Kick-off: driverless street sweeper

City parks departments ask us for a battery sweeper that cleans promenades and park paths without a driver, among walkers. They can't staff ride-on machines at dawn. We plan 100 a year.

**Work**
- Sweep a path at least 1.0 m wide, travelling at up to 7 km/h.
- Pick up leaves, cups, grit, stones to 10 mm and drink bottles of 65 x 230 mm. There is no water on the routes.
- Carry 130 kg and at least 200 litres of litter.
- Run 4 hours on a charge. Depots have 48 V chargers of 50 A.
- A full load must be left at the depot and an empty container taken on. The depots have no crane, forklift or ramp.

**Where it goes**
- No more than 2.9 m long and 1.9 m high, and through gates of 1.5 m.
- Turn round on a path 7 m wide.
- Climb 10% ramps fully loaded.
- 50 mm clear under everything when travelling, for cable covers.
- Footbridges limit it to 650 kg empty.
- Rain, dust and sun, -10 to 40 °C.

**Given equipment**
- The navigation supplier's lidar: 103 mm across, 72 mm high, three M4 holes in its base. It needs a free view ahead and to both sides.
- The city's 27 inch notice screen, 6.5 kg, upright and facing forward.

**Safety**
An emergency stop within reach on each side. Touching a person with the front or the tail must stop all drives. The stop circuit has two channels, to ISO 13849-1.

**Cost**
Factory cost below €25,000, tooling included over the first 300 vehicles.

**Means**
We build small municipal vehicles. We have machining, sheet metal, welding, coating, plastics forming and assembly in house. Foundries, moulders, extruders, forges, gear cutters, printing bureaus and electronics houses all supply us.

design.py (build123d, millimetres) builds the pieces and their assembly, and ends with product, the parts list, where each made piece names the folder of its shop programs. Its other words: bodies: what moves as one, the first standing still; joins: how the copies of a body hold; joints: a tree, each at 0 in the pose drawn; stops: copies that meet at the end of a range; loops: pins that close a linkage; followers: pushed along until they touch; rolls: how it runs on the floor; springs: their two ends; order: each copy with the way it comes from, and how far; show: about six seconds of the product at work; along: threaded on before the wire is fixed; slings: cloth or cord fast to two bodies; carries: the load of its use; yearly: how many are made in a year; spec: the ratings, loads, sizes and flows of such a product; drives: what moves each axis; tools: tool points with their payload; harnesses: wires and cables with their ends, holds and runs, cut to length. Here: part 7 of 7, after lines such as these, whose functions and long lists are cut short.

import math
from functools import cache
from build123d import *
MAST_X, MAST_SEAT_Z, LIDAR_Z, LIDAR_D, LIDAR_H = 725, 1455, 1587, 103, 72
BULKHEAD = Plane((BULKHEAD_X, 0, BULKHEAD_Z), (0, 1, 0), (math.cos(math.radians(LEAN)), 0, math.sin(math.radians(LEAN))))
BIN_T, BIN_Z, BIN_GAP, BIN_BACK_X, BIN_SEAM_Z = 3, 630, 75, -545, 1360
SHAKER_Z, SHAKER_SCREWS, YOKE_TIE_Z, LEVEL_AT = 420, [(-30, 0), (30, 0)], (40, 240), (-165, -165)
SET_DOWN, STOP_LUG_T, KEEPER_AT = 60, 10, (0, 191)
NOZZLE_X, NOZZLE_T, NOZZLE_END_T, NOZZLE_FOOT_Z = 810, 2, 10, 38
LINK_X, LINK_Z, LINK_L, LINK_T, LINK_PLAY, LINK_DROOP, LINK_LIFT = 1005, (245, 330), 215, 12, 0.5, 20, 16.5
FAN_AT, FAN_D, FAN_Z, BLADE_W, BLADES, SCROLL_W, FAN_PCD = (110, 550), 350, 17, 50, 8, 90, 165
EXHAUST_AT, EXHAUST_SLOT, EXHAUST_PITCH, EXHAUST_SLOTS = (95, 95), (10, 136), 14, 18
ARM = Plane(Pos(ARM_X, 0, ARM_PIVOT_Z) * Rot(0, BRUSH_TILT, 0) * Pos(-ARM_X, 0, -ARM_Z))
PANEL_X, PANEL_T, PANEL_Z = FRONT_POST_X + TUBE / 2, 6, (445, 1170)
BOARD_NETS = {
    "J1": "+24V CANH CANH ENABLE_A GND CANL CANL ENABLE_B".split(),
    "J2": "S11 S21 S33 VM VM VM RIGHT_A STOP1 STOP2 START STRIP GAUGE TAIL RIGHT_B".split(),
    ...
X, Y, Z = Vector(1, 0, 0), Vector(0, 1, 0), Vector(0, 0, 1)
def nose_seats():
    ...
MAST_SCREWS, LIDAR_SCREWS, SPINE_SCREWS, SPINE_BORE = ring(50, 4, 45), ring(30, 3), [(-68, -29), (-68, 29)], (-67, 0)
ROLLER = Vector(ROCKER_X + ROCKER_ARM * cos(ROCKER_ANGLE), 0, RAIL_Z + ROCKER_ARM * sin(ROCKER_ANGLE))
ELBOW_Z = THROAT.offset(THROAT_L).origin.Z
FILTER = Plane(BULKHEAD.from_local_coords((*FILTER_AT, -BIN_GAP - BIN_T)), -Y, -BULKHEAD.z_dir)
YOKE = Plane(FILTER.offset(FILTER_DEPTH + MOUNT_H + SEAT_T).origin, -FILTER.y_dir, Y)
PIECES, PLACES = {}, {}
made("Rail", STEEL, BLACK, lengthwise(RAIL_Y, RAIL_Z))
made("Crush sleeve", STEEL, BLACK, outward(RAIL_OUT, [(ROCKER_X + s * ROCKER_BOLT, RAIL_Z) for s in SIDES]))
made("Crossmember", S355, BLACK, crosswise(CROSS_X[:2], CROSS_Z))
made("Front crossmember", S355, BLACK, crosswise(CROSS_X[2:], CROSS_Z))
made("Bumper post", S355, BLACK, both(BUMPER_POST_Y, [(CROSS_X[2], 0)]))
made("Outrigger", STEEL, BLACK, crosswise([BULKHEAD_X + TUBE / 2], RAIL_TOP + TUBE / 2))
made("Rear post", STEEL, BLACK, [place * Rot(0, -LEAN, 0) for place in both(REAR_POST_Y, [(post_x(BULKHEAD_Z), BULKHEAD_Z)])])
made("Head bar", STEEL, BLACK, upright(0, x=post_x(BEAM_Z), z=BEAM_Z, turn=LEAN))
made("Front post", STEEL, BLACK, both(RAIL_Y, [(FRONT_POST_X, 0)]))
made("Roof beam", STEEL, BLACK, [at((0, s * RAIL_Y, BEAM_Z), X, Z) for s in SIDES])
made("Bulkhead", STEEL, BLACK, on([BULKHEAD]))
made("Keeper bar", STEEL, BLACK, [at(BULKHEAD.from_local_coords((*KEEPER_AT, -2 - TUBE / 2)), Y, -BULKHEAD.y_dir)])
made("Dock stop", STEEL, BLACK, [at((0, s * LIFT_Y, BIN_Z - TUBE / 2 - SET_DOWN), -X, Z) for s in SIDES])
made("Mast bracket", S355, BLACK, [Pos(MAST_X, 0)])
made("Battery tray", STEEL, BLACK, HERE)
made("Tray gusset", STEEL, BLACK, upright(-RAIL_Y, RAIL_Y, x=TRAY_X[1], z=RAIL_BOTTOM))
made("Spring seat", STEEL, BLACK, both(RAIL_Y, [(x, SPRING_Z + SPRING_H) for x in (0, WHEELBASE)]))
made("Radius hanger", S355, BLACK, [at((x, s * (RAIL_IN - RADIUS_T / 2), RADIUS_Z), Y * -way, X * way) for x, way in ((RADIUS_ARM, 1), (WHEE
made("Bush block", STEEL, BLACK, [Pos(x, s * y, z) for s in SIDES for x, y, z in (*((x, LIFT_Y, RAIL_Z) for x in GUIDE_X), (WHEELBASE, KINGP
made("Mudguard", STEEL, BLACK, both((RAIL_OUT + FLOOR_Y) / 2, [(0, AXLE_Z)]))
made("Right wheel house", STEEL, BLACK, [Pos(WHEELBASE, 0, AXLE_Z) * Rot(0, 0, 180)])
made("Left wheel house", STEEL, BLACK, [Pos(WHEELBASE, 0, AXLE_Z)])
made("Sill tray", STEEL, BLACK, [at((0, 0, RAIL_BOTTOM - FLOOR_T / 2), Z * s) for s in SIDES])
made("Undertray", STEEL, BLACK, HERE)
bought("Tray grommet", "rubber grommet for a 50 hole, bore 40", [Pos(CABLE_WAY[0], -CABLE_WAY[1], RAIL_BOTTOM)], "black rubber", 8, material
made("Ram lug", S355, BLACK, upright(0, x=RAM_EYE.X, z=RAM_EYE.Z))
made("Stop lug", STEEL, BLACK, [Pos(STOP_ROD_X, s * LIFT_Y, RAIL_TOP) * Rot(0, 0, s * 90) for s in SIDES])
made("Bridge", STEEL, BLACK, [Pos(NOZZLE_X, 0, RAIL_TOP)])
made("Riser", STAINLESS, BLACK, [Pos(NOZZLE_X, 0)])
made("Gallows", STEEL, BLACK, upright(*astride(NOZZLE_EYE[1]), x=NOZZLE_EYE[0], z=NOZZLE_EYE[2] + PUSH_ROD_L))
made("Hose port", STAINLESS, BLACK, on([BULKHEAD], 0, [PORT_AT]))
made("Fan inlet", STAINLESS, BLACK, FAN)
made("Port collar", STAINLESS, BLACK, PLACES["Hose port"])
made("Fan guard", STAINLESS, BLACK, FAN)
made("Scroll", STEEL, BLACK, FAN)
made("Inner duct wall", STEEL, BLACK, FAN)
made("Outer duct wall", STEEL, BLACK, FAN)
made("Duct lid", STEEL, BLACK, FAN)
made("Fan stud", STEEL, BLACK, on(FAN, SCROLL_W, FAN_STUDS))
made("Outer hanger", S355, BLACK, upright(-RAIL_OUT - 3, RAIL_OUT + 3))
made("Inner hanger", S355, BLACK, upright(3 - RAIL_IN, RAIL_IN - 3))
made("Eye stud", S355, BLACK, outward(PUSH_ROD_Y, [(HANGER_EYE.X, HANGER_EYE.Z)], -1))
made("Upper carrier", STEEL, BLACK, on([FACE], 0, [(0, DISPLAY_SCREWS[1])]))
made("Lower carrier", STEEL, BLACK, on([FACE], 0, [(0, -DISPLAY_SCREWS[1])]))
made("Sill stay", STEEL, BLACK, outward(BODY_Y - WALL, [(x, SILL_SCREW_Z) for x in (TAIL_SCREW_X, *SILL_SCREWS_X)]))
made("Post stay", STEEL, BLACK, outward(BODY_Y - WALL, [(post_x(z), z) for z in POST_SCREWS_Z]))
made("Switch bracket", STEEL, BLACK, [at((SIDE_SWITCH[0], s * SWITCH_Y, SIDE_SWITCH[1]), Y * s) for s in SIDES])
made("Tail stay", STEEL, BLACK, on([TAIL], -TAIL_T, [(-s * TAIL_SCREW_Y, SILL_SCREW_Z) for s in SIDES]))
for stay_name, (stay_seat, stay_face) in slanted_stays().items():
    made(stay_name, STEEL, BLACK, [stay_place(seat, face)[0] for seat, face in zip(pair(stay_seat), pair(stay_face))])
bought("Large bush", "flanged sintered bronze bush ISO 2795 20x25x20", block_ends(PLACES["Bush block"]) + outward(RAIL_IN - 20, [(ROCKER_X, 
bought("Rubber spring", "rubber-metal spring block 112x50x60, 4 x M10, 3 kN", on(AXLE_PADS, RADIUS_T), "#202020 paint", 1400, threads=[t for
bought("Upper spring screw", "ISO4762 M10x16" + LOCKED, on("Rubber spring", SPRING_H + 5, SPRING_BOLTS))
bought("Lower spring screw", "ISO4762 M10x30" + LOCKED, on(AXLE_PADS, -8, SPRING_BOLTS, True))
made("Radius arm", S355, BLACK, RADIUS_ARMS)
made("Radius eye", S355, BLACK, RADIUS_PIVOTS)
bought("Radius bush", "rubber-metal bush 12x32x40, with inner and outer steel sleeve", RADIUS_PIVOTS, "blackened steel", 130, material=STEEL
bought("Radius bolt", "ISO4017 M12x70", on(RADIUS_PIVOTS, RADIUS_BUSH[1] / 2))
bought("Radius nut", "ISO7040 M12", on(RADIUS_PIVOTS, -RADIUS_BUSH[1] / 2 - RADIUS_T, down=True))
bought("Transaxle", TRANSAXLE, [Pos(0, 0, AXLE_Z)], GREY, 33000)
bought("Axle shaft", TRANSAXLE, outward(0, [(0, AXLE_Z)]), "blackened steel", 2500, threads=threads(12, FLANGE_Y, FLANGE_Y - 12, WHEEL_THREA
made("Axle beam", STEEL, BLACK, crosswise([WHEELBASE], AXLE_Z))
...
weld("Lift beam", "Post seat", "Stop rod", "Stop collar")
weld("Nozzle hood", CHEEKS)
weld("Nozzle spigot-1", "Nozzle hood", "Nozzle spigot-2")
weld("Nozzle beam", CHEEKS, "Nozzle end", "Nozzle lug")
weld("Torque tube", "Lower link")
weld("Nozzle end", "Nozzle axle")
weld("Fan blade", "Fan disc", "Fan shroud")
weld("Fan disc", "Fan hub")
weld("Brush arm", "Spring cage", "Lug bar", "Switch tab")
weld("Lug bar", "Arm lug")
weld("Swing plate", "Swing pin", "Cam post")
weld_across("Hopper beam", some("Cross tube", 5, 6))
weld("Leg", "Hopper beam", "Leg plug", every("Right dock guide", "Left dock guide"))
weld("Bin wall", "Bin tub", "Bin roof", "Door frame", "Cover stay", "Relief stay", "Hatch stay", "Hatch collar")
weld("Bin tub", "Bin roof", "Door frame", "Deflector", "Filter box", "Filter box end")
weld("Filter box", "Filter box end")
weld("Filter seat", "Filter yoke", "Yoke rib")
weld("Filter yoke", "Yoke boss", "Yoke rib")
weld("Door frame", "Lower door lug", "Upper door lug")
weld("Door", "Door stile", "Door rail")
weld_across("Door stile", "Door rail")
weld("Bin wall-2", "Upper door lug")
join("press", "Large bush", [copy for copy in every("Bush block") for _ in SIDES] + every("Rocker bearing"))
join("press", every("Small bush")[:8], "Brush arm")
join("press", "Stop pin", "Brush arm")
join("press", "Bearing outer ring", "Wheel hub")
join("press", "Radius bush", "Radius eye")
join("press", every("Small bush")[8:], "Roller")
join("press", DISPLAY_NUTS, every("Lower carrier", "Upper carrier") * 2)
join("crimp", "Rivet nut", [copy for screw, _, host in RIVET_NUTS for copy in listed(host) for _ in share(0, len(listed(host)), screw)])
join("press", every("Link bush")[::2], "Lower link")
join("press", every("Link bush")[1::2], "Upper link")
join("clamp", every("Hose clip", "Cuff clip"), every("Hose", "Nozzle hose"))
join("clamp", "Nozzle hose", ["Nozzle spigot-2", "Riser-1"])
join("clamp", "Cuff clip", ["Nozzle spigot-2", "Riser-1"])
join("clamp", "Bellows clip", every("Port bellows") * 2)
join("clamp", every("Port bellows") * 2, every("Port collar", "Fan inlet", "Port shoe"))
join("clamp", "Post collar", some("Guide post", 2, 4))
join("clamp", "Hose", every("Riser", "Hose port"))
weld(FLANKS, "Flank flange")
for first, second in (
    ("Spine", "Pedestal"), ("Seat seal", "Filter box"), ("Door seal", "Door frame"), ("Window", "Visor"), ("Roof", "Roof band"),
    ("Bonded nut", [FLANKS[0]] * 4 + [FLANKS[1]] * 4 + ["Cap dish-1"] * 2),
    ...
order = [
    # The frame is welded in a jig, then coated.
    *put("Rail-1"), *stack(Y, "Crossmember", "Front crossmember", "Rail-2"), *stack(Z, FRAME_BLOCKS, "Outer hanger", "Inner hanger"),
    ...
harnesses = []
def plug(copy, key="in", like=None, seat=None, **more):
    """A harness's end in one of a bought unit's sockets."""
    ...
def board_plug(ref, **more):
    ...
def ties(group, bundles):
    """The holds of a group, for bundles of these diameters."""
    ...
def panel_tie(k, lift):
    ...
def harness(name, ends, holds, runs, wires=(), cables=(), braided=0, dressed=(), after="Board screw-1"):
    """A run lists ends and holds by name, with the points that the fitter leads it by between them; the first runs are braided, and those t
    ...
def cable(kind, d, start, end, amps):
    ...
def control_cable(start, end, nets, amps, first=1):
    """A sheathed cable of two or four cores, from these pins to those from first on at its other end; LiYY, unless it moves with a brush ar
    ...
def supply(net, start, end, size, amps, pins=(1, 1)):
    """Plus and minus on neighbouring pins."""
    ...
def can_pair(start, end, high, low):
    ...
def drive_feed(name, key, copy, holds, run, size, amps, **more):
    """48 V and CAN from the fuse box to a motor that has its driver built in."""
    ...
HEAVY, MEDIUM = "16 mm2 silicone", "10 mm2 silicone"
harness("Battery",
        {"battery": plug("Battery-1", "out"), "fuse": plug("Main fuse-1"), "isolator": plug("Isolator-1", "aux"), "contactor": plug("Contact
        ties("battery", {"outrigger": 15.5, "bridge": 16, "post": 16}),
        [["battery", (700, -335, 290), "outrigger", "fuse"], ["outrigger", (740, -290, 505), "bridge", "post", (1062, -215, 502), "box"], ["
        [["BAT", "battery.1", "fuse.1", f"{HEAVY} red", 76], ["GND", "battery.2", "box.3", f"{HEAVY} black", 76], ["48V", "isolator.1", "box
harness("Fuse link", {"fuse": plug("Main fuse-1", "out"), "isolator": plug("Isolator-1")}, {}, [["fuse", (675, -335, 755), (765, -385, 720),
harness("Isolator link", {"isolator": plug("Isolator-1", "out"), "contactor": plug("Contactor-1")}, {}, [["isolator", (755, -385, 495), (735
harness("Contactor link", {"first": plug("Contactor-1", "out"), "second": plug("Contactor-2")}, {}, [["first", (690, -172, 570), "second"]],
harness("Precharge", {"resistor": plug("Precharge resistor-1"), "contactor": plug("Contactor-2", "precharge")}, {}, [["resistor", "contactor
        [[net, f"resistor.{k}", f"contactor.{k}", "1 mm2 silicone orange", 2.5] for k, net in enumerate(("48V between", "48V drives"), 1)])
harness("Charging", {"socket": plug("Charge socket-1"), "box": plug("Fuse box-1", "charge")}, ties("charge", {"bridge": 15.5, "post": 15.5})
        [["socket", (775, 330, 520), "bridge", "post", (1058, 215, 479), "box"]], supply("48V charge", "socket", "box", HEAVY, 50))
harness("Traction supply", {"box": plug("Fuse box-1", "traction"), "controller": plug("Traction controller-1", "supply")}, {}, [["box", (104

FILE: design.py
harness("Traction motor",
        {"phases": plug("Traction controller-1", "phases"), "sense": plug("Traction controller-1", "sensor"), "motor": plug("Transaxle-1", "phases"), "encoder": plug("Transaxle-1", "sensor")},
        {"upper": panel_tie(0, 10), "lower": panel_tie(1, 10), **ties("motor", dict.fromkeys(("bridge", "outrigger", "deck", "member"), 17.5))},
        [["phases", "upper", "lower", (1065, -195, 410), (1005, -165, 385), "bridge", "outrigger", "deck", "member", "motor"], ["sense", (1045, -180, 630), "upper"], ["member", "encoder"]],
        [[phase, f"phases.{k}", f"motor.{k}", f"{MEDIUM} {colour}", 48] for k, (phase, colour) in enumerate(zip("UVW", ("yellow", "green", "blue")), 1)],
        [{"kind": "8x0.34 screened cable", "d": 7, "from": "sense", "to": "encoder", "cores": [[net, str(k), str(k), colour, 1 if "BRAKE" in net else 0.05] for k, (net, colour) in
          enumerate(zip("HALL5V HALL0V HALL_A HALL_B HALL_C HEAT BRAKE_A BRAKE_B".split(), "white brown green yellow grey pink blue red".split()), 1)]}], 1)
drive_feed("Ram", "ram", "Ram case-1", ties("ram", {"bridge": 8, "outrigger": 8, "deck": 8}), [(1005, -60, 380), "bridge", "outrigger", "deck", (310, 64, 385)], "1 mm2 flex", 3)
drive_feed("Steering", "steering", "Steering servo-1", {}, [(1085, 0, 380)], "1.5 mm2 flex", 9)
drive_feed("Fan", "fan", "Fan motor-1", {"panel": panel_tie(6, -PANEL_T - 7)}, [(975, 60, 425), (975, 100, 520), "panel"], "4 mm2 silicone", 27, exit=world(-X))
harness("Panel",
        {"box": plug("Fuse box-1", "panel"), "traction": plug("Traction controller-1", "bus"), "brush": plug("Brush driver-1", "supply", keyed="coding pins"), "converter": plug("Converter-1", "supply"),
         "outputs": plug("Converter-1", "out", keyed="coding pins"), "board": board_plug("J1"), "computer": plug("Computer-1", "supply"), "video": plug("Computer-1", "video"),
         "display": plug("Display-1", "supply"), "picture": plug("Display-1", "video")},
        {f"tie {k}": panel_tie(k + 1, 7) for k in (1, 2, 3, 4)},
        [["box", (1040, 170, 525), "tie 1", "tie 2", (1032, 195, 820), "tie 3", "tie 4", (1050, 185, 1205), (992, 125, 1225), "computer"], ["tie 4", (1055, 178, 1155), (1100, 140, 1110), (1115, 95, 985), "board"],
         ["tie 2", (1040, 175, 680), "traction"], ["tie 2", "brush"], ["tie 2", (1035, 175, 805), "converter"], ["tie 3", "outputs"], ["tie 4", (1045, 180, 1215), (992, 100, 1262), "video"],
         ["tie 3", (1070, 190, 975), (1150, 170, 880), "display"], ["tie 4", (1080, 205, 990), (1150, 185, 880), "picture"]],
        supply("48V converter", "box", "converter", "1.5 mm2 flex", 6) + supply("48V brush", "box", "brush", "1.5 mm2 flex", 7, (3, 1)) + supply("+24V", "outputs", "computer", "1 mm2 flex", 2.5)
        + supply("+24V", "outputs", "display", "1 mm2 flex", 2, (3, 1)) + [["+24V", "outputs.5", "board.1", "0.75 mm2 flex red", 4.5], ["GND", "outputs.6", "board.5", "0.75 mm2 flex black", 4.5]]
        + [["ENABLE_A", "board.4", "traction.5", "0.5 mm2 flex blue", 0.05], ["ENABLE_B", "board.8", "traction.6", "0.5 mm2 flex blue", 0.05]],
        [can_pair("computer", "board", (3, 2), (4, 6)), can_pair("board", "brush", (3, 3), (7, 4)), can_pair("brush", "traction", (5, 1), (6, 2)), can_pair("traction", "box", (3, 5), (4, 6)), cable("HDMI cable", 5, "video", "picture", 0.1)], 2, ["video"])
harness("Relay link", {"board": board_plug("J4"), "relay": plug("Safety relay-1", "all")}, {}, [["board", (1115, -62, 905), "relay"]],
        [[net, f"board.{k}", f"relay.{k}", "0.5 mm2 flex blue", 4.3 if net in ("COIL", "VM") else 0.1] for k, net in enumerate(BOARD_NETS["J4"], 1)])
harness("Hub link", {"hub": plug("Sonar hub-1", "usb"), "computer": plug("Computer-1", "usb")}, {}, [["hub", "computer"]], cables=[cable("USB cable", 4, "hub", "computer", 0.5)])
harness("Hopper", {"pad": plug("Dock pad-1"), "shaker": plug("Shaker-1"), "sensor": plug("Level sensor-1")}, ties("hopper", {"yoke 1": 4.2, "yoke 2": 4.2}),
        [["pad", FILTER.from_local_coords((-80, 60, 45)), "yoke 1", YOKE.from_local_coords((0, sum(YOKE_TIE_Z) / 2, 30)), "yoke 2", "shaker"], ["pad", FILTER.from_local_coords((-170, 0, 35)), "sensor"]],
        cables=[control_cable("pad", "shaker", {1: "DOCK", 2: "SHAKER"}, 0.9), control_cable("pad", "sensor", {3: "DOCK", 4: "LEVEL"}, 0.02)], after="Seat screw-1")


def body_loom(k, hand, s):
    """All that one side of the vehicle carries."""
    ref, side = f"J{2 + k}", lambda x, y, z: (x, s * y, z)
    free_pins = {"board": dict(enumerate(BOARD_NETS[ref], 1)), "safety": dict(enumerate(BOARD_NETS[f"J{5 + k}"], 1))}

    def from_board(end, nets, amps, start="board", first=1):
        pins = [next(pin for pin, name in free_pins[start].items() if name == net) for net in nets.split()]
        return control_cable(start, end, {pin: free_pins[start].pop(pin) for pin in pins}, amps, first)

    sonars = {"bonnet sonar": 1 + 2 * k, "flank sonar": 4 + k, "side sonar": 6 + k, "tail sonar": 8 + k, **({} if k else {"middle sonar": 2})}
    ends = {"board": board_plug(ref, keyed="each loom reaches its own side only"), "hub": plug("Sonar hub-1", hand), "driver": plug("Brush driver-1", hand, keyed="coding pins"),
            **{key: plug("Computer-1", f"{hand}_{key}") for key in ("dome", "sound", "nose")}, **{key: plug(f"Sonar-{n}", keyed="label") for key, n in sonars.items()},
            **{name.lower(): plug(f"{name}-{k + 1}", keyed="label") for name in ("Dome camera", "Speaker", "Stop button", "Start button", "Charge gauge", "Tail lamp", "Push rod case", "Brush motor")},
            "strip": plug(LIGHT_STRIPS[k], like="Light strip", seat=nose_seats()["strips"][k]), "camera": plug(("Nose camera-1", "Depth camera-1")[k]),
            "safety": board_plug(f"J{5 + k}", keyed="label"), "swing": plug(f"Swing switch-{k + 1}", keyed="label", exit=world(-ARM.x_dir)), "edge": plug(("Safety edge-1", "Tail edge-1")[k], keyed="label"),
            **({"nozzle rod": plug("Push rod case-3"), "pilot": plug("Charge socket-1", "pilot", keyed="label"), "dock": plug("Dock contact-1", keyed="label")} if k else
               {"astern": plug("Computer-1", "tail", keyed="label"), "tail camera": plug("Tail camera-1"), **{f"coil {n}": plug(f"Contactor-{n}", "coil", keyed="label") for n in (1, 2)}})}
    holds = ties(hand, {"post top": 20.5, "post foot": 22, "pillar foot": 15.5, "pillar top": (9.5, 11)[k], "sill": 18, **{f"deck {n}": 9.6 for n in (1, 2, 3)},
                          "arch": (15, 14)[k], "cheek": (15, 14)[k], "member": (9, 4)[k], "carrier": 6.1, "hanger": 11, **({} if k else {"bumper": 4.8, "tail": 2.8})})
    runs = [["board", side(1090, 150, 997), side(1040, 272, 995), side(975, 268, 975), "post top", "post foot", side(935, 288, 445), "sill", side(715, 385, 430), "pillar foot", side(670, 425, 790), "pillar top"],
            ["post foot", side(950, 190, 690), "hub"], ["sill", "deck 1", "deck 2", "deck 3"], ["post foot", side(965, 288, 490), side(1030, 275, 445), "arch", "cheek"], ["pillar top", side(672, 420, 1215), "stop button"],
            ["post top", side(960, 200, 1080), "dome"], ["post top", side(963, 195, 1040), "sound"], ["post top", side(965, 200, 1000), "nose"],
            ["pillar foot", side(710, 385, 612), side(820, 385, 600), "start button"], ["pillar foot", "charge gauge"], ["pillar foot", side(700, 385, 655), "side sonar"],
            ["pillar top", side(650, 400, 1120), side(695, 385, 1160), "flank sonar"], ["pillar top", side(680, 360, 1250), "dome camera"],
            ["deck 3", side(-310, 335, 402), side(-410, 328, 368), side(-452, 275, 335), "tail lamp"], ["deck 3", side(-310, 330, 398), side(-420, 240, 240), "tail sonar"],
            ["cheek", side(1350, 225, 440), "member", *[side(1445, 35, 445), side(1448, 5, 365)] * k, "camera"], ["arch", side(1175, 220, 480), side(1220, 190, 520), "push rod case"],
            ["arch", side(1200, 260, 470), "bonnet sonar"], ["cheek", "strip"], ["cheek", side(1330, 265, 450), side(1380, 290, 395), "speaker"],
            ["cheek", side(1210, 240, 490), "carrier", side(1135, 150, 760), "driver"], ["cheek", side(1325, 285, 445), side(1335, 280, 400), "hanger", side(1420, 285, 250), side(1500, 300, 268), "brush motor"],
            ["hanger", side(1365, 272, 235), side(1430, 278, 200), "swing"]]
    if k:
        runs += [["safety", (1110, 90, 915), (1085, 200, 940), (1040, 272, 960), (978, 266, 955), "post top"], ["deck 3", (-310, 335, 395), (-400, 330, 230), (-430, 215, 135), "edge"],
                 ["post foot", (935, 205, 535), (860, 150, 560), "nozzle rod"], ["pillar foot", (700, 395, 590), "pilot"], ["pillar top", (625, 392, 1200), (615, 340, 1275), "dock"]]
    else:
        runs += [["safety", (1085, -150, 965), (1040, -272, 965), (978, -266, 955), "post top"], ["member", "middle sonar"], ["member", (1385, -62, 440), "bumper", (1400, -50, 165), (1490, -32, 128), "edge"],
                 ["pillar foot", (660, -385, 720), (645, -310, 800), "coil 1"], ["pillar foot", (670, -385, 730), (650, -250, 820), "coil 2"],
                 ["post top", (968, -195, 985), "astern"], ["deck 3", (-310, -335, 405), (-440, -320, 360), (-450, -240, 332), (-460, -170, 365), "tail", (-440, -35, 358), "tail camera"]]
    cables = [from_board("push rod case", f"{hand.upper()}_A {hand.upper()}_B", 1.3), from_board("strip", "VM STRIP", 0.13), from_board("charge gauge", "VM GAUGE", 0.05),
              from_board("tail lamp", "VM TAIL", 0.1), from_board("stop button", ("S11 STOP1 S21 STOP2", "STOP1 EDGE1 STOP2 EDGE2")[k], 0.05), from_board("start button", "S33 START", 0.05),
              control_cable("sound", "speaker", {n: f"{hand} sound {n}" for n in (1, 2)}, 1)]
    if k:
        cables += [from_board("nozzle rod", "NOZZLE_A NOZZLE_B", 1.3), from_board("pilot", "VM PILOT", 0.1), from_board("dock", "DOCK SHAKER", 0.9), from_board("dock", "DOCK LEVEL", 0.02, first=3),
                   from_board("swing", "SWING1 REAR1 SWING2 REAR2", 0.05, "safety"), from_board("edge", "REAR1 S12 REAR2 S22", 0.05, "safety")]
    else:
        cables += [from_board(end, nets, 0.2, "safety") for end, nets in (("edge", "EDGE1 BUMP1 EDGE2 BUMP2"), ("swing", "BUMP1 SWING1 BUMP2 SWING2"), ("coil 1", "COIL GND START MIRROR"), ("coil 2", "COIL SECOND MIRROR S34"))]
        cables += [cable("coax", 2.8, "astern", "tail camera", 0.1)]
    cables += [{"kind": "2x0.34 screened cable", "d": 4, "from": "hub", "to": key, "cores": [[f"ECHO{n}", str(2 * i + 1), "1", "white", 0.05], ["ECHO0V", str(2 * i + 2), "2", "brown", 0.05]]} for i, (key, n) in enumerate(sonars.items())]
    cables += [cable("coax", 2.8, "dome", "dome camera", 0.1), cable(*(("coax", 2.8), ("USB cable", 4))[k], "nose", "camera", 0.4),
               {"kind": "2x1 robot cable", "d": 6.1, "from": "driver", "to": "brush motor", "cores": [[f"{hand} brush {n}", str(n), str(n), colour, 3.2] for n, colour in ((1, "brown"), (2, "blue"))]}]
    harness(f"{hand.title()} loom", ends, holds, runs, cables=cables, braided=4, dressed=["flank sonar"])


for k, (hand, s) in HANDS:
    body_loom(k, hand, s)


def own_lead(copy, key, holds, run, kind, d, amps, more=()):
    """A unit on the roof comes with its leads, which are threaded down to the computer."""
    ports = {"port": plug("Computer-1", key), **{name: plug("Computer-1", name, keyed="label") for name in more}}
    harness(f"{key.title()} lead", {**ports, key: plug(copy)}, ties(key, dict.fromkeys(holds, d * (1 + len(more) / 2))), [["port", *run, key]] + [[holds[0], run[0], name] for name in more],
            cables=[cable(kind, d, port, key, amps) for port in ports], after="Mast screw-1")


own_lead("Lidar-1", "lidar", ("beam", "bracket"), [(965, 40, 1290), (940, 175, 1315), "beam", (810, 150, 1350), "bracket", (MAST_X + 12, 18, 1438), (MAST_X, 5, 1475)], "Cat6", 5.5, 0.7)
own_lead("Antenna-1", "antenna", ("beam", "bracket"), [(960, -160, 1270), "beam", (810, -150, 1350), "bracket", (MAST_X - 5, -10, 1470), (MAST_X - 35, 0, 1533), (MAST_X - 61, 0, 1550), *[(MAST_X + SPINE_BORE[0], 0, z) for z in (1580, 1660)]], "coax", 2.8, 0.05,
         ("modem_1", "modem_2"))
own_lead("Pod camera-1", "pod", (), [(965, -25, 1330), (985, 0, 1400)], "coax", 2.8, 0.2)

product = {
    "name": "Driverless street sweeper",
    "yearly": 100,
    "pieces": PIECES,
    "bodies": bodies,
    "joins": joins,
    "joints": joints,
    "loops": loops,
    "stops": stops,
    "springs": springs,
    "slings": [["Nozzle hose-1", "frame", "nozzle"]],
    "followers": followers,
    "drives": drives,
    "tools": [{"on": "Lift beam-1", "at": world(ROLLER.X, 0, BIN_Z), "payload_kg": 130}],
    "rolls": {"along": world(X), "wheels": [[f"{hand} {end} wheel", f"Tyre-{2 * k + i + 1}"] for k, (hand, _) in HANDS for i, end in enumerate(("rear", "front"))]
              + [[f"{hand} nozzle wheel", f"Nozzle wheel-{k + 1}"] for k, (hand, _) in HANDS]},
    "carries": [{"on": ["Bin tub-1"], "newtons": 1300}],
    "harnesses": harnesses,
    "order": order,
    "show": [
        {"move": {"roll": 600, "right brush": 900, "left brush": 900, "fan": 3600}, "seconds": 2, "steady": True},
        {"move": {"steering": 16, "right brush": 1350, "left brush": 1350, "fan": 5400}, "seconds": 1, "steady": True},
        {"move": {"steering": -16, "right brush swing": 15, "right brush": 1800, "left brush": 1800, "fan": 7200}, "seconds": 1, "steady": True},
        {"move": {"steering": 0, "right brush swing": 0, "right brush lift": 15, "left brush lift": 15, "nozzle lift": LINK_LIFT}, "seconds": 1.2},
        {"move": {"hopper lift": -SET_DOWN}, "seconds": 1.3},
    ],
    "spec": {
        "grams": 504000,
        "volts": 48,
        "run_hours": 4,
        "flows": [{"of": "air", "bar": 0.02, "in": world(NOZZLE_X, 0, ELBOW_Z), "out": world(BULKHEAD.from_local_coords((*EXHAUST_AT, SCROLL_W / 2)))}],
    },
}
